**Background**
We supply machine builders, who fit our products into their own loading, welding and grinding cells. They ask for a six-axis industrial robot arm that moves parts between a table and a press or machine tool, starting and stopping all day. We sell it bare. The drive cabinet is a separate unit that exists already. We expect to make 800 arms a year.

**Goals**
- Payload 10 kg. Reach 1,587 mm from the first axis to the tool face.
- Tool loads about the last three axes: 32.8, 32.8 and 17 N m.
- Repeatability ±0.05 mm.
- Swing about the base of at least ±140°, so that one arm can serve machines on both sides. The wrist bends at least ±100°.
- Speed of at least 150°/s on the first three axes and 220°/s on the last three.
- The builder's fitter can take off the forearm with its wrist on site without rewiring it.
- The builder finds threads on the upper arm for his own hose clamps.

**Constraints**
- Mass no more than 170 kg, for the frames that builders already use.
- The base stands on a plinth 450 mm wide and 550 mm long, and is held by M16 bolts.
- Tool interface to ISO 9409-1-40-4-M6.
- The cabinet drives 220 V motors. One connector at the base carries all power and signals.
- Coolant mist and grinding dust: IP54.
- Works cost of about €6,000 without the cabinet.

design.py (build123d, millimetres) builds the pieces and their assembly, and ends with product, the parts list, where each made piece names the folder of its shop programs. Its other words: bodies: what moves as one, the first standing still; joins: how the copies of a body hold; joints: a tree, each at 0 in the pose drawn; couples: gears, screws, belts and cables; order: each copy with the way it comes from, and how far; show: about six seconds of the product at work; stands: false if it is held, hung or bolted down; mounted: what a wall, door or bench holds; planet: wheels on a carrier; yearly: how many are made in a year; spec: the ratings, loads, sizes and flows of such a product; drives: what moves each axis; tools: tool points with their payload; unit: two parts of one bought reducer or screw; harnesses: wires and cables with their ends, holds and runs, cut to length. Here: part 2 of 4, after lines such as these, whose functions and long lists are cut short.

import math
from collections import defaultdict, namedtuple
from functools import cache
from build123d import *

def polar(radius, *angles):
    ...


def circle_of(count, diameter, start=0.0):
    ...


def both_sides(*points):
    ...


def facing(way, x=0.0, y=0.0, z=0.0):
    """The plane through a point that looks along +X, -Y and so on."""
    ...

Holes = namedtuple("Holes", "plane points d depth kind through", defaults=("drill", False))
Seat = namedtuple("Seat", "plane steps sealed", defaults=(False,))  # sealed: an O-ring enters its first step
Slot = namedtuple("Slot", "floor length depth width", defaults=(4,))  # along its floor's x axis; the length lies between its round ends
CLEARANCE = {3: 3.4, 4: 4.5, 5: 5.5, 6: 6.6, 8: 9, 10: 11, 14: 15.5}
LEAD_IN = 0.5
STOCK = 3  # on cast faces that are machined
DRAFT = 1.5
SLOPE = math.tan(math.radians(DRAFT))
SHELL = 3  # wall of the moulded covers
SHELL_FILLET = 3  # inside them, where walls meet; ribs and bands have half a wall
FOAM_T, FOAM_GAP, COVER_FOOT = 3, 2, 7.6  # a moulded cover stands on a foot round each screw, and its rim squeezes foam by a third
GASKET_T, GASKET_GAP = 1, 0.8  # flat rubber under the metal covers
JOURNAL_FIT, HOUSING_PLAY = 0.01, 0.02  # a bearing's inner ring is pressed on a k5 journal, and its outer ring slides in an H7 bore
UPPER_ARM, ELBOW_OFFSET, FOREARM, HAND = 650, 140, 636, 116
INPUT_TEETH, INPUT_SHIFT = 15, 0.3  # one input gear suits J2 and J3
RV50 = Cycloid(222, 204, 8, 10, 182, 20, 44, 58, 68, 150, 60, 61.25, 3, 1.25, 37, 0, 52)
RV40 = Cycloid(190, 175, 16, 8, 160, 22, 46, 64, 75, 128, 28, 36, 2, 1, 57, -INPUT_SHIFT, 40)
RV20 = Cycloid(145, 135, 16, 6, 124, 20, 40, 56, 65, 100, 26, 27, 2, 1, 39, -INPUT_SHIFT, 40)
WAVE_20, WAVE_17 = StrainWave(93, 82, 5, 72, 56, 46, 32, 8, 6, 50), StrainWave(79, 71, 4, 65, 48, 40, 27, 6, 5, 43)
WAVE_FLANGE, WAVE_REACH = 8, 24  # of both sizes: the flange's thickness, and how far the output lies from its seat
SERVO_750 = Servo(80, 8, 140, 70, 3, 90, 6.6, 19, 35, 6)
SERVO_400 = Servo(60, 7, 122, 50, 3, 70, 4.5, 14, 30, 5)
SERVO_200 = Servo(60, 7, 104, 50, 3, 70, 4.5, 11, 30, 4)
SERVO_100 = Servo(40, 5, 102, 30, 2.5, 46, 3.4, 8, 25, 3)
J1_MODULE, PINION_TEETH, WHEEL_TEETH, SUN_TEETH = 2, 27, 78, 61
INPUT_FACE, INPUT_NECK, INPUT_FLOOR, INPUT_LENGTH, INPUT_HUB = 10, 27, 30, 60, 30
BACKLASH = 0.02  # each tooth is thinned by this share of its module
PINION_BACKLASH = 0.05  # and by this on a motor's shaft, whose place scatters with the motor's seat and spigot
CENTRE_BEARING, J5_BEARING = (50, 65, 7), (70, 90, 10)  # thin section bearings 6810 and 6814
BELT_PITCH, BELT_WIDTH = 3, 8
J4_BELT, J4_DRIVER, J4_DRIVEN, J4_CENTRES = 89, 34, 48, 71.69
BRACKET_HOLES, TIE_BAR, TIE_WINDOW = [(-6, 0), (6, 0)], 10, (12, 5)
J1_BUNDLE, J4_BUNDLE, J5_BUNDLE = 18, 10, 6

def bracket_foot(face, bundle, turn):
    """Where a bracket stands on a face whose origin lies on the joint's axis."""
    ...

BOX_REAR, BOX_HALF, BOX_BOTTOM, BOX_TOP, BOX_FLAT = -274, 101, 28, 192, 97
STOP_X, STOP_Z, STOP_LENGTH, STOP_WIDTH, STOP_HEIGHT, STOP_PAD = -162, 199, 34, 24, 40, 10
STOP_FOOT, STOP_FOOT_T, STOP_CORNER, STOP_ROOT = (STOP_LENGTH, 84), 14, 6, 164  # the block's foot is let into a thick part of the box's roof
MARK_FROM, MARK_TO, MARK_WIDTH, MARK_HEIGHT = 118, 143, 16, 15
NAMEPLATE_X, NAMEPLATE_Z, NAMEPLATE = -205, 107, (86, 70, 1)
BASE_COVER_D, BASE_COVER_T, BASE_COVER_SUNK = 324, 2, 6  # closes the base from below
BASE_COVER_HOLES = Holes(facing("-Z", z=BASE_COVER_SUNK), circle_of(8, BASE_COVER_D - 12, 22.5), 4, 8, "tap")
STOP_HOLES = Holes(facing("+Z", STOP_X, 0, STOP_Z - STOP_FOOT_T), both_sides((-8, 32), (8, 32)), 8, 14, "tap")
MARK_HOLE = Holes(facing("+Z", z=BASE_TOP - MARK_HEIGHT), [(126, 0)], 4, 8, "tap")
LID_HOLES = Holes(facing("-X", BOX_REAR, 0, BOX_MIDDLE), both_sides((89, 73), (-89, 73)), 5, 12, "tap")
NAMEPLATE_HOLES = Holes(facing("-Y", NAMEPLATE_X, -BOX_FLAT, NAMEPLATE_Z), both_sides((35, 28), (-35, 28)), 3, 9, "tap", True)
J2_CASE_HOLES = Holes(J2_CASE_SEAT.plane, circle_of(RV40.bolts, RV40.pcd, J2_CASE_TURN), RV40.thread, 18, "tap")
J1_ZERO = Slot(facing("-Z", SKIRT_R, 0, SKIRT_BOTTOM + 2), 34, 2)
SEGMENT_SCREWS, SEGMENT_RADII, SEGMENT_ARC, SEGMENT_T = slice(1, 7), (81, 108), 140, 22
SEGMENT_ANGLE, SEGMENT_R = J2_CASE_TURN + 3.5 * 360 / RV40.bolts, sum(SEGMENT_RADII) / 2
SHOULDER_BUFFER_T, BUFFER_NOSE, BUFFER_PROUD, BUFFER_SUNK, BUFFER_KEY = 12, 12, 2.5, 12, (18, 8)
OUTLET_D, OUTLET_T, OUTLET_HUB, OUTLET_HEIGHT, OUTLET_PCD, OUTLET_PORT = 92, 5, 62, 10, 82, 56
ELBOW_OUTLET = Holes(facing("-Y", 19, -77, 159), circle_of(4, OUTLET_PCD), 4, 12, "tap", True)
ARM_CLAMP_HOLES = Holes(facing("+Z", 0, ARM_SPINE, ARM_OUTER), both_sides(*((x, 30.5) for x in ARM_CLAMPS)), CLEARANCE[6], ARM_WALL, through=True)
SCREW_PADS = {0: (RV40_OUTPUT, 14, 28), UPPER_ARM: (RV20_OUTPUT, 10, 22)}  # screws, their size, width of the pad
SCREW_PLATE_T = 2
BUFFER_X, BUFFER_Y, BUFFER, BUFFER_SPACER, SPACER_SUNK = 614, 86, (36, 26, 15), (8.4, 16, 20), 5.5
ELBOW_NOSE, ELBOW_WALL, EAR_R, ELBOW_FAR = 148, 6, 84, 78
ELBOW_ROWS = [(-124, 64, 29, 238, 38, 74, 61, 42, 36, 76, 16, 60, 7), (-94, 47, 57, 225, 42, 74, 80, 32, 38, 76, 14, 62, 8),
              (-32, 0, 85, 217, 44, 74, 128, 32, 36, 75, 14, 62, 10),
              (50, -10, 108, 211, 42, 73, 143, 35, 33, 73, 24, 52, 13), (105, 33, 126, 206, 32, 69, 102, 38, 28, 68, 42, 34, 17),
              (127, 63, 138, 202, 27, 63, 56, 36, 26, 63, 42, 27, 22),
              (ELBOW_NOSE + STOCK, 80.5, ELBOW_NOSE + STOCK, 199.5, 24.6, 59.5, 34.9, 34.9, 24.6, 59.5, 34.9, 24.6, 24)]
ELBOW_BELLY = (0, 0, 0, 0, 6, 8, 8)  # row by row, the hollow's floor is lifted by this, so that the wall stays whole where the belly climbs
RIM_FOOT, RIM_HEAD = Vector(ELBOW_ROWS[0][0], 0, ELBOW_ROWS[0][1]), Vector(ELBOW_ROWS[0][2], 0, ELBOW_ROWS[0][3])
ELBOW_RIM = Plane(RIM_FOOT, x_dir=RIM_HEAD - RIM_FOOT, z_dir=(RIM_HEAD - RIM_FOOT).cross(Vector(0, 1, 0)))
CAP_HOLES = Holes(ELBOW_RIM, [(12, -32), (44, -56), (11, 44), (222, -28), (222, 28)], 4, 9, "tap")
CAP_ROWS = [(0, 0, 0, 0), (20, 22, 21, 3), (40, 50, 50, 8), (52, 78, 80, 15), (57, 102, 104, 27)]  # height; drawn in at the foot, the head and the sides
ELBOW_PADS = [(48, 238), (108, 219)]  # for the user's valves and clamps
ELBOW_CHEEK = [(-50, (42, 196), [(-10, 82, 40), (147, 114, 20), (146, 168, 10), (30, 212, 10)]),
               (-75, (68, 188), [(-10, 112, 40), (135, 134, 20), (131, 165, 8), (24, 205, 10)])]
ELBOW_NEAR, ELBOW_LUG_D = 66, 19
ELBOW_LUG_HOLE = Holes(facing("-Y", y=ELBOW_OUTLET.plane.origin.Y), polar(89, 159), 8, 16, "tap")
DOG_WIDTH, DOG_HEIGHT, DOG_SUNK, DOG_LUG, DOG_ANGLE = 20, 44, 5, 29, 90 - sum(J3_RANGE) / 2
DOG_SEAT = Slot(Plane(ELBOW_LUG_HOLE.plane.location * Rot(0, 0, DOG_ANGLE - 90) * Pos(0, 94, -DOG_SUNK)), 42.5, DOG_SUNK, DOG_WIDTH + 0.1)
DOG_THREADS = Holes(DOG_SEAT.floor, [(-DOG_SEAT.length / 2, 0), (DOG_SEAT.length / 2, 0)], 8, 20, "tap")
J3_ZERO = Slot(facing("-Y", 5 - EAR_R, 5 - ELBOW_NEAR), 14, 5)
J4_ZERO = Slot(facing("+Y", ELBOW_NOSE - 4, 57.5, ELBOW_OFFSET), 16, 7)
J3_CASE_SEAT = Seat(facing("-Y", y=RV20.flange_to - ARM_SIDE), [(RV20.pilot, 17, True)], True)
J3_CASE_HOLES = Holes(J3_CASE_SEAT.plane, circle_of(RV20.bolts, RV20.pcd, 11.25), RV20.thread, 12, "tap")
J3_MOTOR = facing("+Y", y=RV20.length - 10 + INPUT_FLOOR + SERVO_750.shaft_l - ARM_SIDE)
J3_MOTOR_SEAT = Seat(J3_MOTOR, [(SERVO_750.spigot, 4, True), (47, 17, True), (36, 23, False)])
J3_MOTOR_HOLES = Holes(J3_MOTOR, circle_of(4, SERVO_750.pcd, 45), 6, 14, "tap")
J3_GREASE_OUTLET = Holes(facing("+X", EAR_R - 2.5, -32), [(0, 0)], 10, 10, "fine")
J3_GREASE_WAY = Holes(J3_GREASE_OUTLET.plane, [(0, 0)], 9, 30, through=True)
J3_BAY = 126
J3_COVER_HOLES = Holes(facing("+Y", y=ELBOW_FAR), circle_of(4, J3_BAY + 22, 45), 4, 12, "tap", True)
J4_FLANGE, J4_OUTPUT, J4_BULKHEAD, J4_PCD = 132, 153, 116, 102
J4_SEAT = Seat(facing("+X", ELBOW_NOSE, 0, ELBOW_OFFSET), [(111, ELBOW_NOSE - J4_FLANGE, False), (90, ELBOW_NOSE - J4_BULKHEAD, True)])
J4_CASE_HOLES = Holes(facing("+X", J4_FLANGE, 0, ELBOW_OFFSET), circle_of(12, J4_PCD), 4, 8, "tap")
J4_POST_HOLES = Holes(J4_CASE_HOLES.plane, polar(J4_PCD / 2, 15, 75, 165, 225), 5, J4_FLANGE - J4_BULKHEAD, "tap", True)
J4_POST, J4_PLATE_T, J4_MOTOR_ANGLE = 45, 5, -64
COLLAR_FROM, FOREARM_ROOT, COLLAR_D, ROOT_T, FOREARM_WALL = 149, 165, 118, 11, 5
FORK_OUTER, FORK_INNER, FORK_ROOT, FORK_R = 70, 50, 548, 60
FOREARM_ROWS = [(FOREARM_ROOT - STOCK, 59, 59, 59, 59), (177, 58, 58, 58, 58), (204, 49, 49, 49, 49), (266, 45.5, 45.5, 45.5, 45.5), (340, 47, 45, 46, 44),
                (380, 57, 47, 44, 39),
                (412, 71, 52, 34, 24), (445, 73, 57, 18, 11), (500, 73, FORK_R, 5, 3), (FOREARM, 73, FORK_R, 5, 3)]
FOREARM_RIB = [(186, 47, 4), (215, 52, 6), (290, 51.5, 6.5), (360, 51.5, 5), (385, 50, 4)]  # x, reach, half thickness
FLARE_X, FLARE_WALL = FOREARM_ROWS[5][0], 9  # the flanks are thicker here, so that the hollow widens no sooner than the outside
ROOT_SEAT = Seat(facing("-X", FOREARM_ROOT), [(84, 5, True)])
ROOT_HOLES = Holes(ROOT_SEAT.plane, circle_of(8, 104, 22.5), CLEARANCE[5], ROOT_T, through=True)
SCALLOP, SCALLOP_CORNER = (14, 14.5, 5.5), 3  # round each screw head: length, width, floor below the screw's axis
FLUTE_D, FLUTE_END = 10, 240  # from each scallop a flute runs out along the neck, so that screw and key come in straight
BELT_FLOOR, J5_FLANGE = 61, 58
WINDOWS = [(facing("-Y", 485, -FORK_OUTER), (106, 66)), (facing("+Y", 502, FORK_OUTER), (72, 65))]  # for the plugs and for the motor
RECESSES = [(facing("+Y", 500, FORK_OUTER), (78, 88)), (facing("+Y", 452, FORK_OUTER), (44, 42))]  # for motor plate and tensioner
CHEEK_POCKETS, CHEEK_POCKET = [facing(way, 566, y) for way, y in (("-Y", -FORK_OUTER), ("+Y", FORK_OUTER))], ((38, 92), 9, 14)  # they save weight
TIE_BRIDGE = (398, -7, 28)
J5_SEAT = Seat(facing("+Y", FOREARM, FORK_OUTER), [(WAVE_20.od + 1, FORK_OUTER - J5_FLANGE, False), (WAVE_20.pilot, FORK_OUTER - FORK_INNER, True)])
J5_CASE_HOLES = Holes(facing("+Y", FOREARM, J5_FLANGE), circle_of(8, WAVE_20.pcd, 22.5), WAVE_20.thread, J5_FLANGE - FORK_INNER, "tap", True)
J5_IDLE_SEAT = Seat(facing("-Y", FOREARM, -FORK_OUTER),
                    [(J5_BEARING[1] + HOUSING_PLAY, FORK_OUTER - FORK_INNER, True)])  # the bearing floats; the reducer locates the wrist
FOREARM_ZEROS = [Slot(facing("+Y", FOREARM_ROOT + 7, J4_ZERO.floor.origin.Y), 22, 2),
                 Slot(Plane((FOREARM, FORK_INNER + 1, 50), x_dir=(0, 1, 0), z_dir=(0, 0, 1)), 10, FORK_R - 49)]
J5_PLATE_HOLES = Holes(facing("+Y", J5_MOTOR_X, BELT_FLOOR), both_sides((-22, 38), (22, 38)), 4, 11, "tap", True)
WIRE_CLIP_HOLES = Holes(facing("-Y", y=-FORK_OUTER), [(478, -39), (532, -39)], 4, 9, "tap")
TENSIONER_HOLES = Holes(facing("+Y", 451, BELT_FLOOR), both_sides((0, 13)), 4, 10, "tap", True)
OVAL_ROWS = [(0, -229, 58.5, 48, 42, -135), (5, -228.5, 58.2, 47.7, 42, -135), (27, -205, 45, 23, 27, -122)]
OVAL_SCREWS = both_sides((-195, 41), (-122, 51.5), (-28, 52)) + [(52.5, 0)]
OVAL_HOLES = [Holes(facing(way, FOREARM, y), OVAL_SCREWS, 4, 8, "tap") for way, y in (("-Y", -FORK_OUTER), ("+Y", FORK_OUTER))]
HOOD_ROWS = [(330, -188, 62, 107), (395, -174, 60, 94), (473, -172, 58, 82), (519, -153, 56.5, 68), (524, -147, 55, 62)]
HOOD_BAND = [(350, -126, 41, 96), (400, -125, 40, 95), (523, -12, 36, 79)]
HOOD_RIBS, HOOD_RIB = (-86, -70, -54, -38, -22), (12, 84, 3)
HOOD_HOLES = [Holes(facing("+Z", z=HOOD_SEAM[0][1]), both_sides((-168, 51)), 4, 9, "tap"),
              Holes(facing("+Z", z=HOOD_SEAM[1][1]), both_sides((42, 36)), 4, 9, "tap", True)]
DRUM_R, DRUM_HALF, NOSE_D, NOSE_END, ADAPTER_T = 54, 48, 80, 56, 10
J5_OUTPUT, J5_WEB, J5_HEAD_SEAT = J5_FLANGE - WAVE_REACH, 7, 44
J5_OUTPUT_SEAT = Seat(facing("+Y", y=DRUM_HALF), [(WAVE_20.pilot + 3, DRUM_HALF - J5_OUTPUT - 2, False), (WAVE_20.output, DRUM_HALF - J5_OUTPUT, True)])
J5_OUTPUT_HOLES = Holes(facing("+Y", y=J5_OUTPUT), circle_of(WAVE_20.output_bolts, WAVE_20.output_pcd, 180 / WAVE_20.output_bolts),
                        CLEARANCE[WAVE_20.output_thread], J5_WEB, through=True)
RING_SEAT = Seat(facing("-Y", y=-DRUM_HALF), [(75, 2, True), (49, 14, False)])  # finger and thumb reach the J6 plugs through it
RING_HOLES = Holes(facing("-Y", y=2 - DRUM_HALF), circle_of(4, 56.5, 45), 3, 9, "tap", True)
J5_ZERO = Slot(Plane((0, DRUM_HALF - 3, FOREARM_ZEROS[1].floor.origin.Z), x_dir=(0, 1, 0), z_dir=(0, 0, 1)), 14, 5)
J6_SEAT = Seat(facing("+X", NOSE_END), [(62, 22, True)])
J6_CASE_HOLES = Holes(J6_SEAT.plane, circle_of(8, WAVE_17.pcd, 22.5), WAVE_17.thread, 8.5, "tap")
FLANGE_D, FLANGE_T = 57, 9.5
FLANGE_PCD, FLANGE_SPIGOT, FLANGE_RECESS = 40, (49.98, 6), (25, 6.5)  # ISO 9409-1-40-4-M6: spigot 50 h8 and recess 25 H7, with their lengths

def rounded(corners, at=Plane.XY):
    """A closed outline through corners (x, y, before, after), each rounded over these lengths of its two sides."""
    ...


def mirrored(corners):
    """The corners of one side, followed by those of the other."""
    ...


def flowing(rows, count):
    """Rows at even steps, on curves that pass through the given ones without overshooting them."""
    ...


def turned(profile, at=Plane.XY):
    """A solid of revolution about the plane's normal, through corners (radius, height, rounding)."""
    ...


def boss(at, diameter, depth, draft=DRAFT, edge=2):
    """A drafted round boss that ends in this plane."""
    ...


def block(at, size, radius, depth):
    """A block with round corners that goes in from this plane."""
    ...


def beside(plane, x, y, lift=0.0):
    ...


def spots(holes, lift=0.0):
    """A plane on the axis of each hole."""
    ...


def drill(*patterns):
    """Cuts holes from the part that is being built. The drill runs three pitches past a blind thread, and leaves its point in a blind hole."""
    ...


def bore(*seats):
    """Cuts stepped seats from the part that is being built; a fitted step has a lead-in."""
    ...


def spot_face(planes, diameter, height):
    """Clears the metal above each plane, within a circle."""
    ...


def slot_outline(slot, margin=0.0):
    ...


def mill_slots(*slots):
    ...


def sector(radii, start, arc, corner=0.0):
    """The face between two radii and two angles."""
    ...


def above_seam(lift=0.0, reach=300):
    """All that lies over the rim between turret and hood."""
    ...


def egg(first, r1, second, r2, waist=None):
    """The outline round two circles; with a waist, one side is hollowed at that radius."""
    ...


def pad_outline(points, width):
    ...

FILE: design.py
def elbow_corners(length, near_foot, near, crease, brow, roof, far, far_crease, far_foot, radius, foot=0.0, head=0.0, side=0.0, lift=0.0):
    """The ten corners of a section, from its foot along x; foot, head and side draw it in, and lift raises its floor alone."""
    top, scale = length - head, (length - head - foot) / length
    soft = max(radius - side / 3, 4)
    return [(foot + lift, 0), (foot + lift + SLOPE * near_foot, side / 2 - near_foot, soft), (foot + crease * scale, side - near, soft),
            (top - brow * scale, side - near, soft), (top - SLOPE * roof, side / 2 - roof, soft),
            (top, 0), (top - SLOPE * roof, roof - side / 2, soft), (top - brow * scale, far - side, soft),
            (foot + far_crease * scale, far - side, soft), (foot + lift + SLOPE * far_foot, far_foot - side / 2, soft)]


def elbow_sections(wall=0.0):
    sections = []
    for x0, z0, x1, z1, *sizes, lift in flowing([(*row, lift) for row, lift in zip(ELBOW_ROWS, ELBOW_BELLY)], 17):
        up = Vector(x1 - x0, 0, z1 - z0)
        at = Plane((x0, 0, z0), x_dir=up, z_dir=up.cross(Vector(0, 1, 0)))
        sections.append(rounded(elbow_corners(up.length, *sizes, 1.3 * wall, 1.1 * wall, wall, lift if wall else 0), at))
    return sections


def cheek_outline(y, ends, corners):
    low, high = (ELBOW_RIM.from_local_coords((along, 0, 1)) for along in ends)
    return rounded([(low.X, low.Z), *corners, (high.X, high.Z)], facing("-Y", y=y))


@cache
def elbow_skin():
    sections = elbow_sections()
    with BuildPart() as skin:
        add(Solid.make_loft([sections[0].translate(ELBOW_RIM.z_dir * 2), *sections[1:]]))
        add(Solid.make_loft([cheek_outline(*row) for row in ELBOW_CHEEK], ruled=True))
        add(turned([(0, -ELBOW_NEAR), (EAR_R - 2, -ELBOW_NEAR, 2), (EAR_R, 0), (EAR_R - 2, ELBOW_FAR + STOCK, 2), (0, ELBOW_FAR + STOCK)],
                   facing("+Y")))
        add([boss(at, ELBOW_LUG_D, -at.origin.Y, 2) for at in spots(ELBOW_LUG_HOLE, 2)])
        extrude(slot_outline(DOG_SEAT._replace(floor=DOG_SEAT.floor.offset(-DOG_LUG)), 5), DOG_LUG + DOG_SUNK + 2, taper=DRAFT)
        add(boss(ELBOW_OUTLET.plane.offset(2), OUTLET_D, 79))
        for x, z in ELBOW_PADS:
            add(Solid.make_loft([rounded([(x - 11 + k, z - 28), (x + 11 - k, z - 28), (x + 9 - k, z + 2 - k, 2), (x - 9 + k, z + 2 - k, 2)],
                                         Plane.XZ.offset(y))
                                 for y, k in ((-26, 1), (0, 0), (26, 1))], ruled=True))
    return skin.part


@cache
def elbow_room():
    sections = elbow_sections(ELBOW_WALL)
    seat, motor = J3_CASE_SEAT.plane.origin.Y, J3_MOTOR.origin.Y
    with BuildPart() as room:
        add(Solid.make_loft([sections[0].translate(ELBOW_RIM.z_dir * 5), *sections[1:]]))
        split(bisect_by=facing("-X", J4_BULKHEAD - 2))
        # bay of the J3 motor, the wall that carries the J3 reducer, the motor's pad and the bosses behind the threads
        add(turned([(0, -25), (EAR_R - 7, -25), (EAR_R - 9, ELBOW_FAR - 10, 4), (J3_BAY / 2, ELBOW_FAR - 10), (J3_BAY / 2, ELBOW_FAR + 8),
                    (0, ELBOW_FAR + 8)], facing("+Y")))
        add(turned([(0, -90), (EAR_R + 1, -90), (EAR_R - 1, -33, 6), (62, -33, 4), (60, -19, 5), (0, -19)], facing("+Y")), mode=Mode.SUBTRACT)
        add(block(J3_MOTOR.offset(STOCK), (SERVO_750.square + 2,) * 2, 10, 55), mode=Mode.SUBTRACT)
        extrude(slot_outline(DOG_SEAT), -DOG_LUG, mode=Mode.SUBTRACT)
        add(boss(J3_GREASE_OUTLET.plane, 20, 30, 0, 0), mode=Mode.SUBTRACT)
        add([boss(at.offset(-16).reverse(), 15, 30) for at in spots(CAP_HOLES)], mode=Mode.SUBTRACT)
        # cable port, J4 bore and J3 gear chamber
        add(Solid.make_cylinder(OUTLET_PORT / 2, 40, ELBOW_OUTLET.plane.offset(-32)))
        add(turned([(0, 8), (52.5, 8), (52.5, J4_FLANGE + STOCK - ELBOW_NOSE), (42, J4_FLANGE + STOCK - ELBOW_NOSE), (42, -45), (0, -45)],
                   J4_SEAT.plane))
        add(turned([(0, -85), (76, -85), (75, seat - STOCK, 2), (59, seat - STOCK), (59, -38, 3), (54, -38), (53.5, -26, 3), (30, -26, 4),
                    (27, motor - 22, 4), (0, motor - 22)], facing("+Y")))
    return room.part


def make_elbow_housing():
    with BuildPart() as elbow:
        add(elbow_skin())
        add(elbow_room(), mode=Mode.SUBTRACT)
        for face in (ELBOW_RIM, J4_SEAT.plane, J3_COVER_HOLES.plane, ELBOW_OUTLET.plane):
            split(bisect_by=face, keep=Keep.BOTTOM)
        spot_face([J3_CASE_SEAT.plane], RV20.od + 3, 5)
        spot_face([J3_MOTOR], 110, STOCK + 1)
        spot_face([facing("-X", J4_BULKHEAD, 0, ELBOW_OFFSET)], 113, 4)
        spot_face([J3_GREASE_OUTLET.plane], 16, 4)
        mill_slots(DOG_SEAT, J3_ZERO, J4_ZERO)
        bore(J3_CASE_SEAT, J3_MOTOR_SEAT, J4_SEAT)
        drill(J3_CASE_HOLES, J3_MOTOR_HOLES, J3_COVER_HOLES, J4_CASE_HOLES, J4_POST_HOLES, CAP_HOLES, ELBOW_LUG_HOLE, DOG_THREADS, ELBOW_OUTLET,
              J3_GREASE_OUTLET)
        drill(J3_GREASE_WAY)
    return elbow.part


def forearm_section(x, half, high, across, upward):
    lean = SLOPE * high
    return rounded(mirrored([(half, 0), (half - lean, high, upward, across), (lean - half, high, across, upward), (-half, 0)]), facing("+X", x))


@cache
def forearm_skin():
    last = FOREARM_ROWS[-1]
    tip = [(FOREARM + x, last[1], z, *last[3:]) for x, z in polar(FORK_R, 80, 70, 60, 50, 40, 30, 20, 12, 6)]
    with BuildPart() as skin:
        add(Solid.make_loft([forearm_section(*row) for row in flowing(FOREARM_ROWS + tip, 48)]))
        # the rib on each flank, and the gap of the fork
        add(Solid.make_loft([rounded(mirrored([(reach, 0), (reach - 0.5, half, 2), (reach - 16, half + 9), (16 - reach, half + 9),
                                               (0.5 - reach, half, 2), (-reach, 0)]), facing("+X", x))
                             for x, reach, half in flowing(FOREARM_RIB, 9)]))
        add(Solid.make_loft([rounded(mirrored([(FORK_ROOT - k, FORK_INNER + k, 6), (FOREARM + 80, FORK_INNER + k)]), Plane.XY.offset(z))
                             for z, k in ((-70, 1.4), (0, 0), (70, 1.4))], ruled=True), mode=Mode.SUBTRACT)
    return skin.part


@cache
def forearm_room():
    wall = FOREARM_WALL
    rows = [(FOREARM_ROOT - 10, 38, 38, 38, 38), (215, 40, 40, 40, 40)]
    rows += [(x, min(half - (FLARE_WALL if x == FLARE_X else wall), BELT_FLOOR - 9), high - wall, max(across - wall, 8), max(upward - wall, 8))
             for x, half, high, across, upward in FOREARM_ROWS[3:-1]]
    rows += [(FORK_ROOT - 8, *rows[-1][1:])]
    with BuildPart() as room:
        add(Solid.make_loft([forearm_section(*row) for row in flowing(rows, 20)]))
        add([block(at.offset(10), size, 5, 45) for at, size in WINDOWS])
        # a bar between two posts takes the harness's tie
        x, y, span = TIE_BRIDGE
        add([Solid.make_cylinder(4, 140, facing("+Z", x + side * span / 2, y, -70)) for side in (1, -1)], mode=Mode.SUBTRACT)
        add(Solid.make_cylinder(3.5, span, facing("+X", x - span / 2, y)), mode=Mode.SUBTRACT)
    return room.part


def scallops():
    """The floor of the pocket round each screw head at the forearm's root."""
    x = FOREARM_ROOT + ROOT_T + SCALLOP[0] / 2
    floors = []
    for at in spots(ROOT_HOLES):
        _, y, z = at.origin
        if abs(y) > abs(z):
            floors.append(facing("+Y" if y > 0 else "-Y", x, y - math.copysign(SCALLOP[2], y), z))
        else:
            floors.append(facing("+Z" if z > 0 else "-Z", x, y, z - math.copysign(SCALLOP[2], z)))
    return floors


def flute(floor):
    """The room of a ball mill that runs from a scallop along its screw's axis."""
    at = Plane(floor.offset(SCALLOP[2]).origin, x_dir=floor.z_dir, z_dir=(1, 0, 0))
    return Solid.extrude(slot_outline(Slot(beside(at, 10, 0), 20, 0, FLUTE_D)), (FLUTE_END - at.origin.X, 0, 0))


def make_forearm():
    with BuildPart() as forearm:
        add(forearm_skin())
        add(forearm_room(), mode=Mode.SUBTRACT)
        for face in (ROOT_SEAT.plane, J5_SEAT.plane, J5_IDLE_SEAT.plane):
            split(bisect_by=face, keep=Keep.BOTTOM)
        add([block(at.offset(20), SCALLOP[:2], SCALLOP_CORNER, 20) for at in scallops()], mode=Mode.SUBTRACT)
        add([flute(at) for at in scallops()], mode=Mode.SUBTRACT)
        add([block(at, *CHEEK_POCKET) for at in CHEEK_POCKETS], mode=Mode.SUBTRACT)
        mill_slots(*FOREARM_ZEROS)
        for at, size in RECESSES:
            add(block(at, size, 5.5, FORK_OUTER - BELT_FLOOR), mode=Mode.SUBTRACT)
        bore(ROOT_SEAT, J5_SEAT, J5_IDLE_SEAT)
        drill(ROOT_HOLES, J5_CASE_HOLES, J5_PLATE_HOLES, TENSIONER_HOLES, WIRE_CLIP_HOLES, *OVAL_HOLES)
    return forearm.part


@cache
def wrist_skin():
    with BuildPart() as skin:
        add(Solid.make_cylinder(DRUM_R, 2 * DRUM_HALF + 10, facing("+Y", y=-DRUM_HALF - 5)))
        add(Solid.make_cylinder(NOSE_D / 2, NOSE_END + 5, facing("+X")))
        add(Solid.make_loft([rounded(mirrored([(-70, DRUM_HALF + k), (NOSE_END + k, DRUM_HALF + k)]), Plane.XY.offset(z))
                             for z, k in ((-60, STOCK - 1.5), (0, STOCK), (60, STOCK - 1.5))], ruled=True), mode=Mode.INTERSECT)
    return skin.part


@cache
def wrist_room():
    web = J5_OUTPUT - J5_WEB
    with BuildPart() as room:
        add(turned([(0, -DRUM_HALF - 8), (21.5, -DRUM_HALF - 8), (21.5, 10 - DRUM_HALF), (DRUM_R - 5, 10 - DRUM_HALF, 4), (DRUM_R - 5, web + 3, 4),
                    (24, web + 3), (21, web - 2), (0, web - 2)], facing("+Y")))
        split(bisect_by=facing("-X", NOSE_END - 14))
        add(Solid.make_cylinder(27, NOSE_END - 16, facing("+X", 24)))
    return room.part


def make_wrist_body():
    with BuildPart() as wrist:
        add(wrist_skin())
        add(wrist_room(), mode=Mode.SUBTRACT)
        for face in (J5_OUTPUT_SEAT.plane, RING_SEAT.plane, J6_SEAT.plane):
            split(bisect_by=face, keep=Keep.BOTTOM)
        spot_face([facing("-Y", y=J5_OUTPUT - J5_WEB)], J5_HEAD_SEAT, 5)
        mill_slots(J5_ZERO)
        bore(J5_OUTPUT_SEAT, RING_SEAT, J6_SEAT)
        drill(J5_OUTPUT_HOLES, RING_HOLES, J6_CASE_HOLES)
    return wrist.part


# Moulded covers. Each is an outside less an inside; both run on past the rim.

HOOD_FEET = spots(HOOD_HOLES[0]) + spots(HOOD_HOLES[1])
CAP_FEET, OVAL_FEET = ([facing("+Z", x, y) for x, y in points] for points in (CAP_HOLES.points, OVAL_SCREWS))


def notched(outside, inside, screws):
    """The two forms with a notch for each screw head, a boss behind it and a hole through its floor."""
    with BuildPart() as outer:
        add(outside)
        add([turned([(0, SHELL), (4.5, SHELL), (6.5, 75), (0, 75)], at) for at in screws], mode=Mode.SUBTRACT)
    with BuildPart() as inner:
        add(inside)
        add([turned([(0, -12), (6.6, -12), (8.9, 75), (0, 75)], at) for at in screws], mode=Mode.SUBTRACT)
    return outer.part, inner.part, [turned([(0, -2), (2.4, -2), (2.25, SHELL), (0, SHELL)], at) for at in screws]


def level_edges(form, lowest):
    return [edge for edge in form.edges().filter_by(Plane.XY) if edge.center().Z > lowest - 0.1]

def hood_form(wall):
    rows = [(z - wall * (z > 500), *sizes) for z, *sizes in HOOD_ROWS]
    dome = Solid.make_loft([rounded(mirrored([(rear + wall, half - wall, half, 98 - wall), (front - wall, half - wall, 10 - wall)]),
                                    Plane.XY.offset(z)) for z, rear, front, half in rows], ruled=True)
    band = Solid.make_loft([rounded(mirrored([(rear + 1.4 * wall - wall * (z > 500), half - wall, 5 - wall), (front - wall, half - wall, 5 - wall)]),
                                    Plane.XY.offset(z - wall * (z > 500)))
                            for z, rear, front, half in HOOD_BAND], ruled=True)
    if wall:
        dome, band = (solid.fillet(radius, level_edges(solid, rows[-2][0])) for solid, radius in ((dome, SHELL_FILLET), (band, wall / 2)))
    with BuildPart() as form:
        add(dome)
        add(band)
        with BuildSketch(Plane.XY.offset(rows[-1][0])):
            with Locations(*((x, 0) for x in HOOD_RIBS)):
                RectangleRounded(HOOD_RIB[0] - 2 * wall, HOOD_RIB[1] - 2 * wall, 4 - wall / 2)
        extrude(amount=HOOD_RIB[2], taper=5)
        if wall:
            fillet(form.edges().group_by(Axis.Z)[-1], wall / 2)
    return form.part


@cache
def turret_hood_forms():
    return notched(hood_form(0), hood_form(SHELL), HOOD_FEET)


def cap_form(wall):
    length = (RIM_HEAD - RIM_FOOT).length
    rows = [(-6, -6, -6, -0.6)] + CAP_ROWS
    return Solid.make_loft([rounded(elbow_corners(length, *ELBOW_ROWS[0][4:], foot + 0.4 * wall, head + 0.4 * wall, side + 0.85 * wall),
                                    Plane.XY.offset(z - wall))
                            for z, foot, head, side in flowing(rows, 9)])


@cache
def elbow_cap_forms():
    return notched(cap_form(0), cap_form(SHELL), CAP_FEET)


def oval_outline(z, rear, r, corner, rounding, knee, inset):
    rear, r, corner = rear + inset, r - inset, corner - inset
    return rounded(mirrored([(rear, corner, corner, rounding), (knee, r, 0.9 * (knee - rear - rounding), 50), (r, r, r, r)]), Plane.XY.offset(z))


def oval_form(wall):
    sections = []
    for z, *sizes in OVAL_ROWS:
        rise = z / OVAL_ROWS[-1][0]
        sections.append(oval_outline(z - wall * rise if z else -1 - wall, *sizes, wall * (1 - 0.45 * rise)))
    form = Solid.make_loft(sections, ruled=True)
    return form.fillet(SHELL_FILLET, level_edges(form, 0)) if wall else form


@cache
def oval_cover_forms():
    return notched(oval_form(0), oval_form(SHELL), OVAL_FEET)


def above_rim(lift=0.0):
    return Solid.make_box(700, 400, 150, Plane((-350, -200, lift)))


def on_feet(above, screws):
    """The room that a cover may fill: all that lies over its gasket, and its feet."""
    return above(FOAM_GAP) + [turned([(0, 0), (COVER_FOOT / 2, 0), (COVER_FOOT / 2 + 0.1, SHELL), (0, SHELL)], at) for at in screws]


def moulding(forms, above):
    outside, inside, pins = forms
    with BuildPart() as shell:
        add(outside)
        add(above, mode=Mode.INTERSECT)
        add(inside, mode=Mode.SUBTRACT)
        add(pins, mode=Mode.SUBTRACT)
    return shell.part


def make_turret_hood():
    return moulding(turret_hood_forms(), on_feet(above_seam, HOOD_FEET))


def make_elbow_cap():
    return moulding(elbow_cap_forms(), on_feet(above_rim, CAP_FEET))


def make_oval_cover():
    return moulding(oval_cover_forms(), on_feet(above_rim, OVAL_FEET))


def foam_gasket(outline, window, screws):
    """A band under a cover's rim, with an eye round each foot."""
    with BuildPart() as gasket:
        with BuildSketch():
            add(Face(outline, [window]))
            with Locations(*(at.origin for at in screws)):
                Circle(COVER_FOOT / 2 + 3.5)
                Circle(COVER_FOOT / 2 + 0.2, mode=Mode.SUBTRACT)
        extrude(amount=FOAM_T)
    return gasket.part


def make_cap_gasket():
    length = (RIM_HEAD - RIM_FOOT).length
    return foam_gasket(*(rounded(elbow_corners(length, *ELBOW_ROWS[0][4:], inset, inset, inset)) for inset in (0, 7)), CAP_FEET)


def make_oval_gasket():
    return foam_gasket(*(oval_outline(0, *OVAL_ROWS[0][1:], inset) for inset in (0, 6)), OVAL_FEET)


def make_hood_seal():
    with BuildPart() as seal:
        add(hood_form(0))
        add(above_seam() - above_seam(FOAM_T), mode=Mode.INTERSECT)
        add(hood_form(SHELL), mode=Mode.SUBTRACT)
        add([Solid.make_cylinder(COVER_FOOT / 2 + 0.2, 3 * FOAM_T, at.offset(-FOAM_T)) for at in HOOD_FEET], mode=Mode.SUBTRACT)
    return seal.part


# Gears, shafts and small made pieces


def tooth_outline(module, teeth, shift, backlash):
    """Involute teeth of 20 degrees, one of them centred on +x."""
    pitch_r = module * teeth / 2
    base_r, root_r, tip_r = pitch_r * math.cos(math.radians(20)), pitch_r + (shift - 1.25) * module, pitch_r + (shift + 1) * module
    thickness = module * (math.pi / 2 + 2 * shift * math.tan(math.radians(20)) - backlash)
    involute = lambda r: math.tan(math.acos(base_r / r)) - math.acos(base_r / r)
    half = lambda r: math.degrees(thickness / (2 * pitch_r) + involute(pitch_r) - involute(max(r, base_r)))
    edges = []
    for k in range(teeth):
        rising, falling = ([polar(r, 360 * k / teeth + side * half(r))[0] for r in (root_r, pitch_r + shift * module, tip_r)] for side in (-1, 1))
        edges += [Edge.make_three_point_arc(*rising), Edge.make_line(rising[2], falling[2]), Edge.make_three_point_arc(*falling[::-1]),
                  Edge.make_line(falling[0], polar(root_r, 360 * (k + 1) / teeth - half(root_r))[0])]
    return Face(Wire(edges))


def toothed(module, teeth, start, end, shift=0.0, backlash=BACKLASH):
    return Solid.extrude(Plane.XY.offset(start) * tooth_outline(module, teeth, shift, backlash), (0, 0, end - start))


def stepped(start, steps, edge=LEAD_IN, inside=False, lead=None):
    """Corners (radius, height) of diameters that follow one another, each (diameter, where it ends), with the outer edges broken.
    A lead (smallest diameter, angle) tapers the last one."""
    way, corners, z = -1 if inside else 1, [], start
    for k, (d, end) in enumerate(steps):
        r = d / 2
        corners += [(r - way * edge, z), (r, z + edge)] if k == 0 or way * (d - steps[k - 1][0]) > 0 else [(r, z)]
        corners += [(r, end - edge), (r - way * edge, end)] if k == len(steps) - 1 or way * (d - steps[k + 1][0]) > 0 else [(r, end)]
        z = end
    if lead:
        corners[-2:] = [(r, end - (r - lead[0] / 2) / math.tan(math.radians(lead[1]))), (lead[0] / 2, end)]
    return corners


def round_body(start, outside, inside=(), lead=None):
    """A turned body from the steps of its outside and of its bore."""
    hollow = stepped(start, inside, inside=True)[::-1] if inside else [(0, outside[-1][1]), (0, start)]
    return turned(stepped(start, outside, lead=lead) + hollow)


def key_way(width, reach, start, end):
    return Solid.make_box(reach, width, end - start, Plane((0, -width / 2, start)))


def key_top(shaft, key):
    return shaft / 2 + 0.4 * key


def rim_slot(floor_r, diameter, start, end):
    """A zero slot right across a rim, on its +x side."""
    return Slot(Plane((floor_r, 0, (start + end) / 2), x_dir=(0, 0, 1), z_dir=(1, 0, 0)), end - start + 6, diameter / 2 - floor_r)


# Turned pieces: where they start, the steps of the outside, the steps of the bore
JOURNAL, WHEEL_BORE = CENTRE_BEARING[0] + JOURNAL_FIT, 53
# The wheel slides onto a ground pilot, H6/g5, and is screwed to the shoulder, so that the thin sleeve keeps the size of its journals
CENTRE_GEAR = (0, [(JOURNAL, 7), (54, 8.5), (RV50.module * (SUN_TEETH + 2), 17.5), (72, 28), (WHEEL_BORE - 0.02, 41), (JOURNAL, 48)], [(42, 48)])
SUN_FACE, WHEEL_AT, WHEEL_FACE, CENTRE_GEAR_Z = (8.5, 17.5), 28, 12, 257
CENTRE_WHEEL = (0, [(J1_MODULE * (WHEEL_TEETH + 2), WHEEL_FACE)], [(WHEEL_BORE, WHEEL_FACE)])
WHEEL_THREADS = Holes(facing("+Z", z=WHEEL_AT), circle_of(6, 64), 4, 8, "tap")
WHEEL_HOLES = Holes(facing("+Z", z=WHEEL_FACE), WHEEL_THREADS.points, CLEARANCE[4], WHEEL_FACE, through=True)
WHEEL_SINKS = Holes(WHEEL_HOLES.plane, WHEEL_HOLES.points, 7.5, 4.5, "flat")
PINION_FACE, PINION_LENGTH = 14, 42
PINION = (0, [(J1_MODULE * (PINION_TEETH + 2), PINION_FACE), (34, PINION_LENGTH)], [(19, PINION_LENGTH)])
INPUT_GEAR = (0, [(RV40.module * (INPUT_TEETH + 2 + 2 * INPUT_SHIFT), INPUT_FACE), (12.5, INPUT_NECK), (INPUT_HUB, INPUT_LENGTH)],
              [(6.6, INPUT_FLOOR), (19, INPUT_LENGTH)])
INPUT_KEYWAY = 24
J1_TUBE = (-20, [(46.09, -4), (76, 0), (40, 120)], [(32, 120)], (36.6, 20))  # its lead to DIN 3760 opens the lip of the seal
J4_TUBE = (-88, [(26, -9), (28.07, 0), (34, 3)], [(22, 3)])
COLLAR = (COLLAR_FROM - J4_OUTPUT, [(COLLAR_D, FOREARM_ROOT - J4_OUTPUT), (83.96, FOREARM_ROOT - J4_OUTPUT + 4)],
          [(76, 0), (28, 9), (66, FOREARM_ROOT - J4_OUTPUT + 4)])
COLLAR_HOLES = Holes(facing("+Z", z=9), circle_of(12, 57), CLEARANCE[4], 9, through=True)
COLLAR_THREADS = Holes(facing("+Z", z=FOREARM_ROOT - J4_OUTPUT), ROOT_HOLES.points, 5, FOREARM_ROOT - COLLAR_FROM, "tap", True)
COLLAR_ZERO = rim_slot(J4_ZERO.floor.origin.Y, COLLAR_D, COLLAR[0], COLLAR[1][0][1])
BELT_LAND, GROOVE_DEPTH, GROOVE_WIDTH = 0.38, 1.3, 2  # 3M profile
HOLLOW_PULLEY = (0, [(round(J4_DRIVEN * BELT_PITCH / math.pi - 2 * BELT_LAND, 2), 9.5), (49, 19)], [(29, 16), (42, 19)])
HOLLOW_PULLEY_HOLES = Holes(facing("-Z"), circle_of(6, 35.5), CLEARANCE[3], 16, through=True)
RING_FLANGE, RING_SHOULDER = 5, 8
SUPPORT_RING = (0, [(74.8, RING_SHOULDER), (J5_BEARING[0] + JOURNAL_FIT, 26)], [(48, RING_FLANGE), (64, 26)])  # its pilot has play, so that the bearing centres it
CIRCLIP_GROOVE, CIRCLIP_T = (67, RING_SHOULDER + J5_BEARING[2], 2.65), 2.5  # DIN 471, 70: diameter, start, width
SUPPORT_RING_HOLES = Holes(facing("+Z", z=RING_FLANGE), RING_HOLES.points, CLEARANCE[3], RING_FLANGE, through=True)
WRIST_BRACKET_THREADS = Holes(facing("+Z", z=RING_FLANGE), polar(27.5, -72, -108), 3, RING_FLANGE, "tap", True)
ADAPTER_WEB = (2, 7.2)  # between the motor's flange and the reducer's pilot
ADAPTER = (-5, [(61.96, 0), (NOSE_D, ADAPTER_T)], [(55, ADAPTER_WEB[0]), (SERVO_100.spigot, ADAPTER_WEB[1]), (WAVE_17.input_pilot, ADAPTER_T)])
ADAPTER_GROOVE = (59.6, -3.3, 2)
ADAPTER_HOLES = Holes(facing("-Z"), J6_CASE_HOLES.points, CLEARANCE[4], ADAPTER_T, through=True)
ADAPTER_THREADS = Holes(facing("-Z", z=ADAPTER_WEB[0]), circle_of(4, SERVO_100.pcd, 45), 3, ADAPTER_T - ADAPTER_WEB[0], "tap", True)
ADAPTER_ZERO = rim_slot(37, NOSE_D, 0, ADAPTER_T)
HUB_T = HAND - FLANGE_T - NOSE_END - ADAPTER_T - WAVE_FLANGE - WAVE_REACH
FLANGE_HUB = (-3, [(FLANGE_D, HUB_T), (15.97, HUB_T + 2)], [(WAVE_17.output, 0), (12, HUB_T + 2)])
HUB_HOLES = Holes(facing("+Z", z=HUB_T), circle_of(WAVE_17.output_bolts, WAVE_17.output_pcd, 180 / WAVE_17.output_bolts),
                  CLEARANCE[WAVE_17.output_thread], HUB_T, through=True)
HUB_SINKS = Holes(HUB_HOLES.plane, HUB_HOLES.points, 9.5, 5.2, "flat")
HUB_THREADS = Holes(HUB_HOLES.plane, polar(19.5, 70, 110, 250, 290), 4, HUB_T + 3, "tap", True)
HUB_DOWEL = Holes(HUB_HOLES.plane, [(-17.5, 0)], 4, HUB_T, "ream", True)
HUB_RIM_THREADS = [Holes(Plane((x, y, HUB_T / 2), z_dir=(x, y, 0)), [(0, 0)], 3, 6, "tap")
                   for x, y in polar(FLANGE_D / 2, 171.5, 188.5)]  # their screws take the user's hose clip
HUB_ZERO = rim_slot(25.5, FLANGE_D, FLANGE_HUB[0], HUB_T)
TOOL_FLANGE = (-FLANGE_T, [(FLANGE_D, -FLANGE_SPIGOT[1]), (FLANGE_SPIGOT[0], 0)], [(16, -FLANGE_RECESS[1]), (FLANGE_RECESS[0], 0)])
FLANGE_HOLES = Holes(Plane.XY, HUB_THREADS.points, CLEARANCE[4], FLANGE_T, through=True)
FLANGE_SINKS = Holes(Plane.XY, HUB_THREADS.points, 8, 4.2, "flat")
FLANGE_THREADS = Holes(Plane.XY, circle_of(4, FLANGE_PCD, 45), 6, FLANGE_T, "tap", True)
FLANGE_DOWEL = Holes(Plane.XY, circle_of(1, FLANGE_PCD), 6, FLANGE_T, "ream", True)  # for the tool's pin
# The hub's pilot centres the flange; its dowel stands in a radial slot and only clocks it
FLANGE_SLOT = Slot(facing("+Z", *HUB_DOWEL.points[0], -FLANGE_T - 0.5), 1, FLANGE_T + 0.5, HUB_DOWEL.d + 0.04)
GLAND_THREAD, GLAND_PITCH, SLEEVE_D, SLEEVE_SQUEEZE = 40, 1.5, 32, 3
OUTLET = (-3, [(OUTLET_PORT - 3, 0), (OUTLET_D, OUTLET_T), (OUTLET_HUB, OUTLET_HEIGHT)], [(GLAND_THREAD, OUTLET_HEIGHT)])
OUTLET_HOLES = Holes(facing("+Z", z=OUTLET_T), circle_of(4, OUTLET_PCD, 45), CLEARANCE[4], OUTLET_T, through=True)


def ring_groove(diameter, start, width):
    return turned([(diameter / 2, start), (diameter / 2 + 5, start), (diameter / 2 + 5, start + width), (diameter / 2, start + width)])


def make_centre_gear():
    _, steps, _ = CENTRE_GEAR
    with BuildPart() as gear:
        add(Solid.make_cylinder(steps[3][0] / 2 + 0.25, steps[-1][1]))
        add(toothed(RV50.module, SUN_TEETH, *SUN_FACE))
        add(round_body(*CENTRE_GEAR), mode=Mode.INTERSECT)
        drill(WHEEL_THREADS)
    return gear.part


def make_centre_wheel():
    with BuildPart() as wheel:
        add(toothed(J1_MODULE, WHEEL_TEETH, 0, WHEEL_FACE))
        add(round_body(*CENTRE_WHEEL), mode=Mode.INTERSECT)
        drill(WHEEL_HOLES)
        drill(WHEEL_SINKS)
    return wheel.part


def make_j1_pinion():
    with BuildPart() as pinion:
        add(toothed(J1_MODULE, PINION_TEETH, 0, PINION_LENGTH, backlash=PINION_BACKLASH))
        add(round_body(*PINION), mode=Mode.INTERSECT)
        add(key_way(6, key_top(19, 6) + 0.4, 0, PINION_LENGTH), mode=Mode.SUBTRACT)  # DIN 6885, 6 x 6
    return pinion.part


def make_input_gear():
    with BuildPart() as gear:
        add(toothed(RV40.module, INPUT_TEETH, 0, INPUT_FACE + 1, INPUT_SHIFT, PINION_BACKLASH))
        add(Solid.make_cylinder(INPUT_HUB, INPUT_LENGTH, Plane.XY.offset(INPUT_FACE + 1)))
        add(round_body(*INPUT_GEAR), mode=Mode.INTERSECT)
        add(key_way(6, key_top(19, 6) + 0.4, INPUT_LENGTH - INPUT_KEYWAY, INPUT_LENGTH), mode=Mode.SUBTRACT)  # DIN 6885, 6 x 6
    return gear.part


def turned_piece(sizes, *patterns, groove=None, slot=None):
    with BuildPart() as piece:
        add(round_body(*sizes))
        if groove:
            add(ring_groove(*groove), mode=Mode.SUBTRACT)
        if slot:
            mill_slots(slot)
        for pattern in patterns:
            drill(pattern)
    return piece.part


def make_j1_guard_tube():
    return turned_piece(J1_TUBE)


def make_j4_guard_tube():
    return turned_piece(J4_TUBE)


def make_j4_collar():
    return turned_piece(COLLAR, COLLAR_HOLES, COLLAR_THREADS, slot=COLLAR_ZERO)


def make_support_ring():
    return turned_piece(SUPPORT_RING, SUPPORT_RING_HOLES, WRIST_BRACKET_THREADS, groove=CIRCLIP_GROOVE)


def make_j6_adapter():
    return turned_piece(ADAPTER, ADAPTER_HOLES, ADAPTER_THREADS, groove=ADAPTER_GROOVE, slot=ADAPTER_ZERO)


def make_flange_hub():
    return turned_piece(FLANGE_HUB, HUB_HOLES, HUB_SINKS, HUB_THREADS, HUB_DOWEL, *HUB_RIM_THREADS, slot=HUB_ZERO)


def make_tool_flange():
    return turned_piece(TOOL_FLANGE, FLANGE_HOLES, FLANGE_SINKS, FLANGE_THREADS, FLANGE_DOWEL, slot=FLANGE_SLOT)


def make_cable_outlet():
    return turned_piece(OUTLET, OUTLET_HOLES)


def pulley_radius(teeth):
    return teeth * BELT_PITCH / (2 * math.pi)


def belt_grooves(teeth, z):
    with BuildSketch(Plane.XY.offset(z), mode=Mode.PRIVATE) as grooves:
        with PolarLocations(pulley_radius(teeth) - BELT_LAND - GROOVE_DEPTH + 1.5, teeth):
            SlotOverall(3, GROOVE_WIDTH)
    return grooves.sketch


def make_j4_hollow_pulley():
    with BuildPart() as pulley:
        add(round_body(*HOLLOW_PULLEY))
        extrude(belt_grooves(J4_DRIVEN, 0), HOLLOW_PULLEY[1][0][1], mode=Mode.SUBTRACT)
        drill(HOLLOW_PULLEY_HOLES)
    return pulley.part


# Milled blocks: length, width, height; each stands on z = 0
UP = (Align.CENTER, Align.CENTER, Align.MIN)
STOP_BLOCK = (*STOP_FOOT, STOP_FOOT_T + STOP_HEIGHT)
STOP_BLOCK_HOLES = Holes(facing("+Z", z=STOP_FOOT_T), STOP_HOLES.points, CLEARANCE[8], STOP_FOOT_T, through=True)
STOP_BLOCK_SINKS = Holes(STOP_BLOCK_HOLES.plane, STOP_HOLES.points, 14, 6, "flat")
STOP_BLOCK_THREADS = Holes(facing("-Y", 0, -STOP_WIDTH / 2, STOP_FOOT_T + STOP_HEIGHT / 2 + 1), both_sides((0, 9)), 4, STOP_WIDTH, "tap", True)
STOP_FILLET = 2
DOG_HOLES = Holes(facing("+Z", z=DOG_HEIGHT), DOG_THREADS.points, CLEARANCE[8], DOG_HEIGHT, through=True)
DOG_SINKS = Holes(DOG_HOLES.plane, DOG_HOLES.points, 14, 32, "flat")
ZERO_MARK = (MARK_TO - MARK_FROM, MARK_WIDTH, MARK_HEIGHT)
ZERO_MARK_HOLE = Holes(facing("+Z", z=MARK_HEIGHT), [(MARK_HOLE.points[0][0] - (MARK_FROM + MARK_TO) / 2, 0)], CLEARANCE[4], MARK_HEIGHT,
                       through=True)
ZERO_MARK_SINK = Holes(ZERO_MARK_HOLE.plane, ZERO_MARK_HOLE.points, 8, 5, "flat")
MARK_ZERO = Slot(facing("+Z", z=MARK_HEIGHT - J1_ZERO.depth), ZERO_MARK[0] + 8, J1_ZERO.depth)
J5_PLATE, J5_PLATE_SHIFT = (70, 86, 8), 3  # the motor sits this far ahead of the plate's middle
J5_PLATE_SEAT = Seat(facing("+Z", J5_PLATE_SHIFT, 0, J5_PLATE[2]), [(SERVO_200.spigot, J5_PLATE[2], True)])
J5_PLATE_THREADS = Holes(J5_PLATE_SEAT.plane, circle_of(4, SERVO_200.pcd, 45), 4, J5_PLATE[2], "tap", True)
J5_PLATE_PULL = Holes(facing("-X", -J5_PLATE[0] / 2, 0, J5_PLATE[2] / 2 + 0.3), [(0, 0)], 4, 13, "tap", True)
BELT_TRAVEL = 6
TENSIONER = (10, 38, 8)
TENSIONER_BOLT_HOLES = Holes(facing("+Z", z=TENSIONER[2]), TENSIONER_HOLES.points, CLEARANCE[4], TENSIONER[2], through=True)
TENSIONER_PULL = Holes(facing("-X", -TENSIONER[0] / 2, 0, J5_PLATE_PULL.plane.origin.Z), [(0, 0)], CLEARANCE[4], TENSIONER[0], through=True)
JACK = (8, 24, 8)  # it stands on the J4 motor plate, and its bolt pushes off the head of a post's screw
JACK_HOLES = Holes(facing("+Z", z=JACK[2]), both_sides((0, 7.5)), CLEARANCE[4], JACK[2], through=True)
JACK_THREAD = Holes(facing("-X", -JACK[0] / 2, 0, 4.3), [(0, 0)], 4, JACK[0], "tap", True)
# A sleeve clamp is a saddle and a cap; they close on each other, round an eye that squeezes a rubber bush onto the wires
CLAMP_HALF, EARTH_GROOVE, CABLE_BUSH = (72, 20, 12), 21.5, (12, SLEEVE_D, 16)
CLAMP_EYE = Seat(facing("+Z", 0, CLAMP_HALF[1] / 2, CLAMP_HALF[2]), [(SLEEVE_D - SLEEVE_SQUEEZE, CLAMP_HALF[2], False)])
CLAMP_GROOVES = [Seat(beside(CLAMP_EYE.plane, side * EARTH_GROOVE, 0), [(5, CLAMP_HALF[2], False)]) for side in (1, -1)]  # the earth lead returns in one
SADDLE_HOLES = Holes(facing("+Y", 0, CLAMP_HALF[1] / 2, CLAMP_HALF[2] / 2), [(y, 0) for _, y in ARM_CLAMP_HOLES.points[:2]], CLEARANCE[6],
                     CLAMP_HALF[1], through=True)
CLAMP_THREADS = SADDLE_HOLES._replace(d=6, kind="tap")


def make_stop_block():
    with BuildPart() as stop:
        Box(*STOP_FOOT, STOP_FOOT_T, align=UP)
        fillet(stop.edges().filter_by(Axis.Z), STOP_CORNER)
        Box(STOP_LENGTH, STOP_WIDTH, STOP_BLOCK[2], align=UP)
        fillet(stop.edges().filter_by(Axis.X).sort_by_distance((0, 0, STOP_FOOT_T))[:2], STOP_FILLET)
        drill(STOP_BLOCK_HOLES, STOP_BLOCK_THREADS)
        drill(STOP_BLOCK_SINKS)
    return stop.part


def make_stop_dog():
    with BuildPart() as dog:
        with BuildSketch():
            SlotCenterToCenter(DOG_SEAT.length, DOG_WIDTH)
        extrude(amount=DOG_HEIGHT)
        drill(DOG_HOLES)
        drill(DOG_SINKS)
    return dog.part


def make_zero_mark():
    with BuildPart() as mark:
        Box(*ZERO_MARK, align=UP)
        mill_slots(MARK_ZERO)
        drill(ZERO_MARK_HOLE)
        drill(ZERO_MARK_SINK)
    return mark.part


def make_j5_motor_plate():
    with BuildPart() as plate:
        with BuildSketch():
            RectangleRounded(*J5_PLATE[:2], 5)
            with Locations(*((x + J5_PLATE_SHIFT, y) for x, y in J5_PLATE_HOLES.points)):
                SlotCenterToCenter(BELT_TRAVEL, CLEARANCE[4], mode=Mode.SUBTRACT)
        extrude(amount=J5_PLATE[2])
        bore(J5_PLATE_SEAT)
        drill(J5_PLATE_THREADS, J5_PLATE_PULL)
    return plate.part


def make_tensioner_block():
    with BuildPart() as tensioner:
        Box(*TENSIONER, align=UP)
        drill(TENSIONER_BOLT_HOLES, TENSIONER_PULL)
    return tensioner.part


def make_jack_block():
    with BuildPart() as jack:
        Box(*JACK, align=UP)
        drill(JACK_HOLES, JACK_THREAD)
    return jack.part


def clamp_half(holes):
    with BuildPart() as half:
        Box(*CLAMP_HALF, align=UP)
        bore(CLAMP_EYE, *CLAMP_GROOVES)
        drill(holes)
    return half.part


def make_sleeve_saddle():
    return clamp_half(SADDLE_HOLES)


def make_sleeve_clamp():
    return clamp_half(CLAMP_THREADS)


# Pieces cut from sheet
LID = (2 * BOX_FLAT + 2, BOX_TOP - BOX_BOTTOM, 3)
LID_CORNER, GASKET_WINDOW = 4, (LID[0] - 18, LID[1] - 18, 22)
STOP_PAD_FLAT = (STOP_LENGTH, STOP_HEIGHT - STOP_FILLET, STOP_PAD), 3, STOP_BLOCK_THREADS.points, 5
SEGMENT_HOLES = Holes(facing("+Z", z=SEGMENT_T), J2_CASE_HOLES.points[SEGMENT_SCREWS], CLEARANCE[RV40.thread], SEGMENT_T, through=True)
SEGMENT_SINKS = Holes(SEGMENT_HOLES.plane, SEGMENT_HOLES.points, 15, 7, "flat")
BUFFER_SEATS = [Plane(Rot(0, 0, SEGMENT_ANGLE + side * SEGMENT_ARC / 2) * Pos(SEGMENT_R, 0, SEGMENT_T - SHOULDER_BUFFER_T) * Rot(0, 0, side * 90))
                for side in (1, -1)]  # x points out of the segment's end
BUFFER_MOUTHS = [Slot(seat, 8, SHOULDER_BUFFER_T, BUFFER_NOSE + 2) for seat in BUFFER_SEATS]  # with room for the rubber to bulge
BUFFER_KEYWAYS = [Slot(Plane(seat.location * Pos(BUFFER_KEY[1] / 2 - BUFFER_SUNK) * Rot(0, 0, 90)), BUFFER_KEY[0] - BUFFER_KEY[1], SHOULDER_BUFFER_T,
                       BUFFER_KEY[1]) for seat in BUFFER_SEATS]
BOARD, BOARD_CORNER, BOARD_AT, BOARD_LIFT = (70, 44, 1.6), 2, (-30, 30), 7
CELL_SOCKETS, ENCODER_SOCKET = [(-19, -15), (16, -15)], (5, 12)  # pin 1 of each
BOARD_HOLES = both_sides((-30.5, 17.5), (30.5, 17.5))
CELL_D, CELL_L = 26, 50
Clip = namedtuple("Clip", "bore reach width screw band legs")
CELL_CLIP, WIRE_CLIP = Clip(CELL_D, 20, 12, 5, 2.3, 1.6), Clip(J5_BUNDLE, 11, 10, 4, 1.2, 2.4)
LID_STUDS = Holes(facing("+Z", z=LID[2]), [(-32, -18), (32, -18)], 5, LID[2], through=True)
LID_STANDOFFS = Holes(facing("+Z", *BOARD_AT, LID[2]), BOARD_HOLES, 4.2, LID[2], through=True)
J4_MOTOR_AT = polar(J4_CENTRES, J4_MOTOR_ANGLE)[0]
J4_PLATE_OUTLINE = [(1, -94), (62, -94), (62, -30), (58, 34), (18, 58), (6, 58), (-58, 22), (-58, -12), (-44, -44)]
J4_WINDOW_R, J4_SPAN_WINDOW = 28, (polar(23, J4_MOTOR_ANGLE - 32)[0], 13)  # the belt is led on through the window, and its span is plucked there
J4_MOTOR_THREADS = Holes(facing("-Z", *J4_MOTOR_AT), circle_of(4, SERVO_400.pcd, 45), 4, J4_PLATE_T, "tap", True)
J4_BRACKET_THREADS = Holes(bracket_foot(facing("-Z"), J4_BUNDLE, -66), BRACKET_HOLES, 5, J4_PLATE_T, "tap", True)
JACK_GAP = 5
JACK_THREADS = Holes(Plane(Pos(*J4_POST_HOLES.points[2]) * Rot(0, 0, J4_MOTOR_ANGLE) * Pos(8.5 / 2 + JACK_GAP + JACK[0] / 2) * Rot(0, 180, 0)),
                     JACK_HOLES.points, 4, J4_PLATE_T, "tap", True)
# The wrist bracket lies in the support ring; its clip holds the inner end of the coil in which the J6 leads go round J5
WRIST_BRACKET_T, WRIST_BRACKET_R, WRIST_BRACKET_OUTLINE = 3, 31.5, [(6, -8), (-6, -8), (-16, -32), (16, -32)]
WRIST_BRACKET_HOLES = Holes(facing("+Z", z=WRIST_BRACKET_T), WRIST_BRACKET_THREADS.points, CLEARANCE[3], WRIST_BRACKET_T, through=True)
WRIST_CLIP_THREAD = Holes(WRIST_BRACKET_HOLES.plane, [(0, -14)], WIRE_CLIP.screw, WRIST_BRACKET_T, "tap", True)
# The harness bracket stands on the J4 motor plate. Its shelf takes a tie just inside the gland and one at the fork, and its panel the wrist's plugs
HARNESS_BRACKET_THREADS = Holes(Plane((-29, 20, 0), x_dir=(-1, 0, 0), z_dir=(0, 0, -1)), [(-2, 2.5), (8, 2.5)], 4, J4_PLATE_T, "tap", True)
SHELF_FOOT, SHELF_TOE, SHELF_HEEL, SHELF_LENGTH, PANEL_ROOT, PANEL_MIDDLE = 26, 8, 8, 96, (2, 33), 34
GLAND_TIE, FORK_TIE, ARM_BUNDLE, FORK_BUNDLE = (24, 47), (-8, 80), 13, 9
WRIST_PLUGS = {"wrist power": (6, -7), "J5 signal": (4, -21), "J6 signal": (5, -35)}  # pins in a row, place on the panel; each passes the J4 tube


def make_box_lid():
    with BuildPart() as lid:
        with BuildSketch():
            RectangleRounded(*LID[:2], LID_CORNER)
            with Locations(*LID_HOLES.points):
                Circle(CLEARANCE[5] / 2, mode=Mode.SUBTRACT)
        extrude(amount=LID[2])
        drill(LID_STUDS, LID_STANDOFFS)
    return lid.part


def make_base_cover():
    with BuildPart() as cover:
        with BuildSketch():
            Circle(BASE_COVER_D / 2)
            with Locations(*BASE_COVER_HOLES.points):
                Circle(CLEARANCE[4] / 2, mode=Mode.SUBTRACT)
        extrude(amount=BASE_COVER_T)
    return cover.part


def make_lid_gasket():
    with BuildPart() as gasket:
        with BuildSketch():
            RectangleRounded(*LID[:2], LID_CORNER)
            RectangleRounded(*GASKET_WINDOW, mode=Mode.SUBTRACT)
            with Locations(*LID_HOLES.points):
                Circle(CLEARANCE[5] / 2, mode=Mode.SUBTRACT)
        extrude(amount=GASKET_T)
    return gasket.part


def flat_piece(size, radius, points, hole):
    with BuildPart() as piece:
        with BuildSketch():
            RectangleRounded(*size[:2], radius)
            with Locations(*points):
                Circle(hole / 2, mode=Mode.SUBTRACT)
        extrude(amount=size[2])
    return piece.part


def make_nameplate():
    return flat_piece(NAMEPLATE, 4, NAMEPLATE_HOLES.points, CLEARANCE[3])


def make_stop_pad():
    return flat_piece(*STOP_PAD_FLAT)


def make_elbow_buffer():
    return flat_piece(BUFFER, 3, [(0, 0)], BUFFER_SPACER[1] - 0.5)


def make_stop_segment():
    with BuildPart() as segment:
        extrude(sector(SEGMENT_RADII, SEGMENT_ANGLE - SEGMENT_ARC / 2, SEGMENT_ARC, 1.5), SEGMENT_T, dir=(0, 0, 1))
        mill_slots(*BUFFER_MOUTHS)
        mill_slots(*BUFFER_KEYWAYS)
        drill(SEGMENT_HOLES)
        drill(SEGMENT_SINKS)
    return segment.part


def make_shoulder_buffer():
    with BuildPart() as pad:
        with BuildSketch():
            with Locations((BUFFER_KEY[1] / 2 - BUFFER_SUNK, 0)):
                SlotOverall(*BUFFER_KEY, rotation=90)
            with Locations((BUFFER_PROUD, 0)):
                RectangleRounded(BUFFER_SUNK, BUFFER_NOSE, 1, align=(Align.MAX, Align.CENTER))
        extrude(amount=SHOULDER_BUFFER_T)
    return pad.part


def screw_plate(points, screw, width):
    with BuildPart() as plate:
        extrude(pad_outline(points, width), SCREW_PLATE_T)
        with Locations(*points[::2]):
            Hole(CLEARANCE[screw] / 2)
    return plate.part


def make_shoulder_screw_plate():
    return screw_plate(*SCREW_PADS[0])


def make_elbow_screw_plate():
    return screw_plate(*SCREW_PADS[UPPER_ARM])


def make_j4_motor_plate():
    with BuildPart() as plate:
        with BuildSketch():
            Polygon(*J4_PLATE_OUTLINE, align=None)
            fillet(vertices(), 5)
            add(egg((0, 0), J4_WINDOW_R, *J4_SPAN_WINDOW), mode=Mode.SUBTRACT)
            with Locations(J4_MOTOR_AT):
                Circle(SERVO_400.spigot / 2 + 0.15, mode=Mode.SUBTRACT)
            with Locations(*J4_POST_HOLES.points):
                SlotCenterToCenter(BELT_TRAVEL, CLEARANCE[5], rotation=J4_MOTOR_ANGLE, mode=Mode.SUBTRACT)
        extrude(amount=J4_PLATE_T)
        drill(J4_MOTOR_THREADS, J4_BRACKET_THREADS, HARNESS_BRACKET_THREADS, JACK_THREADS)
    return plate.part
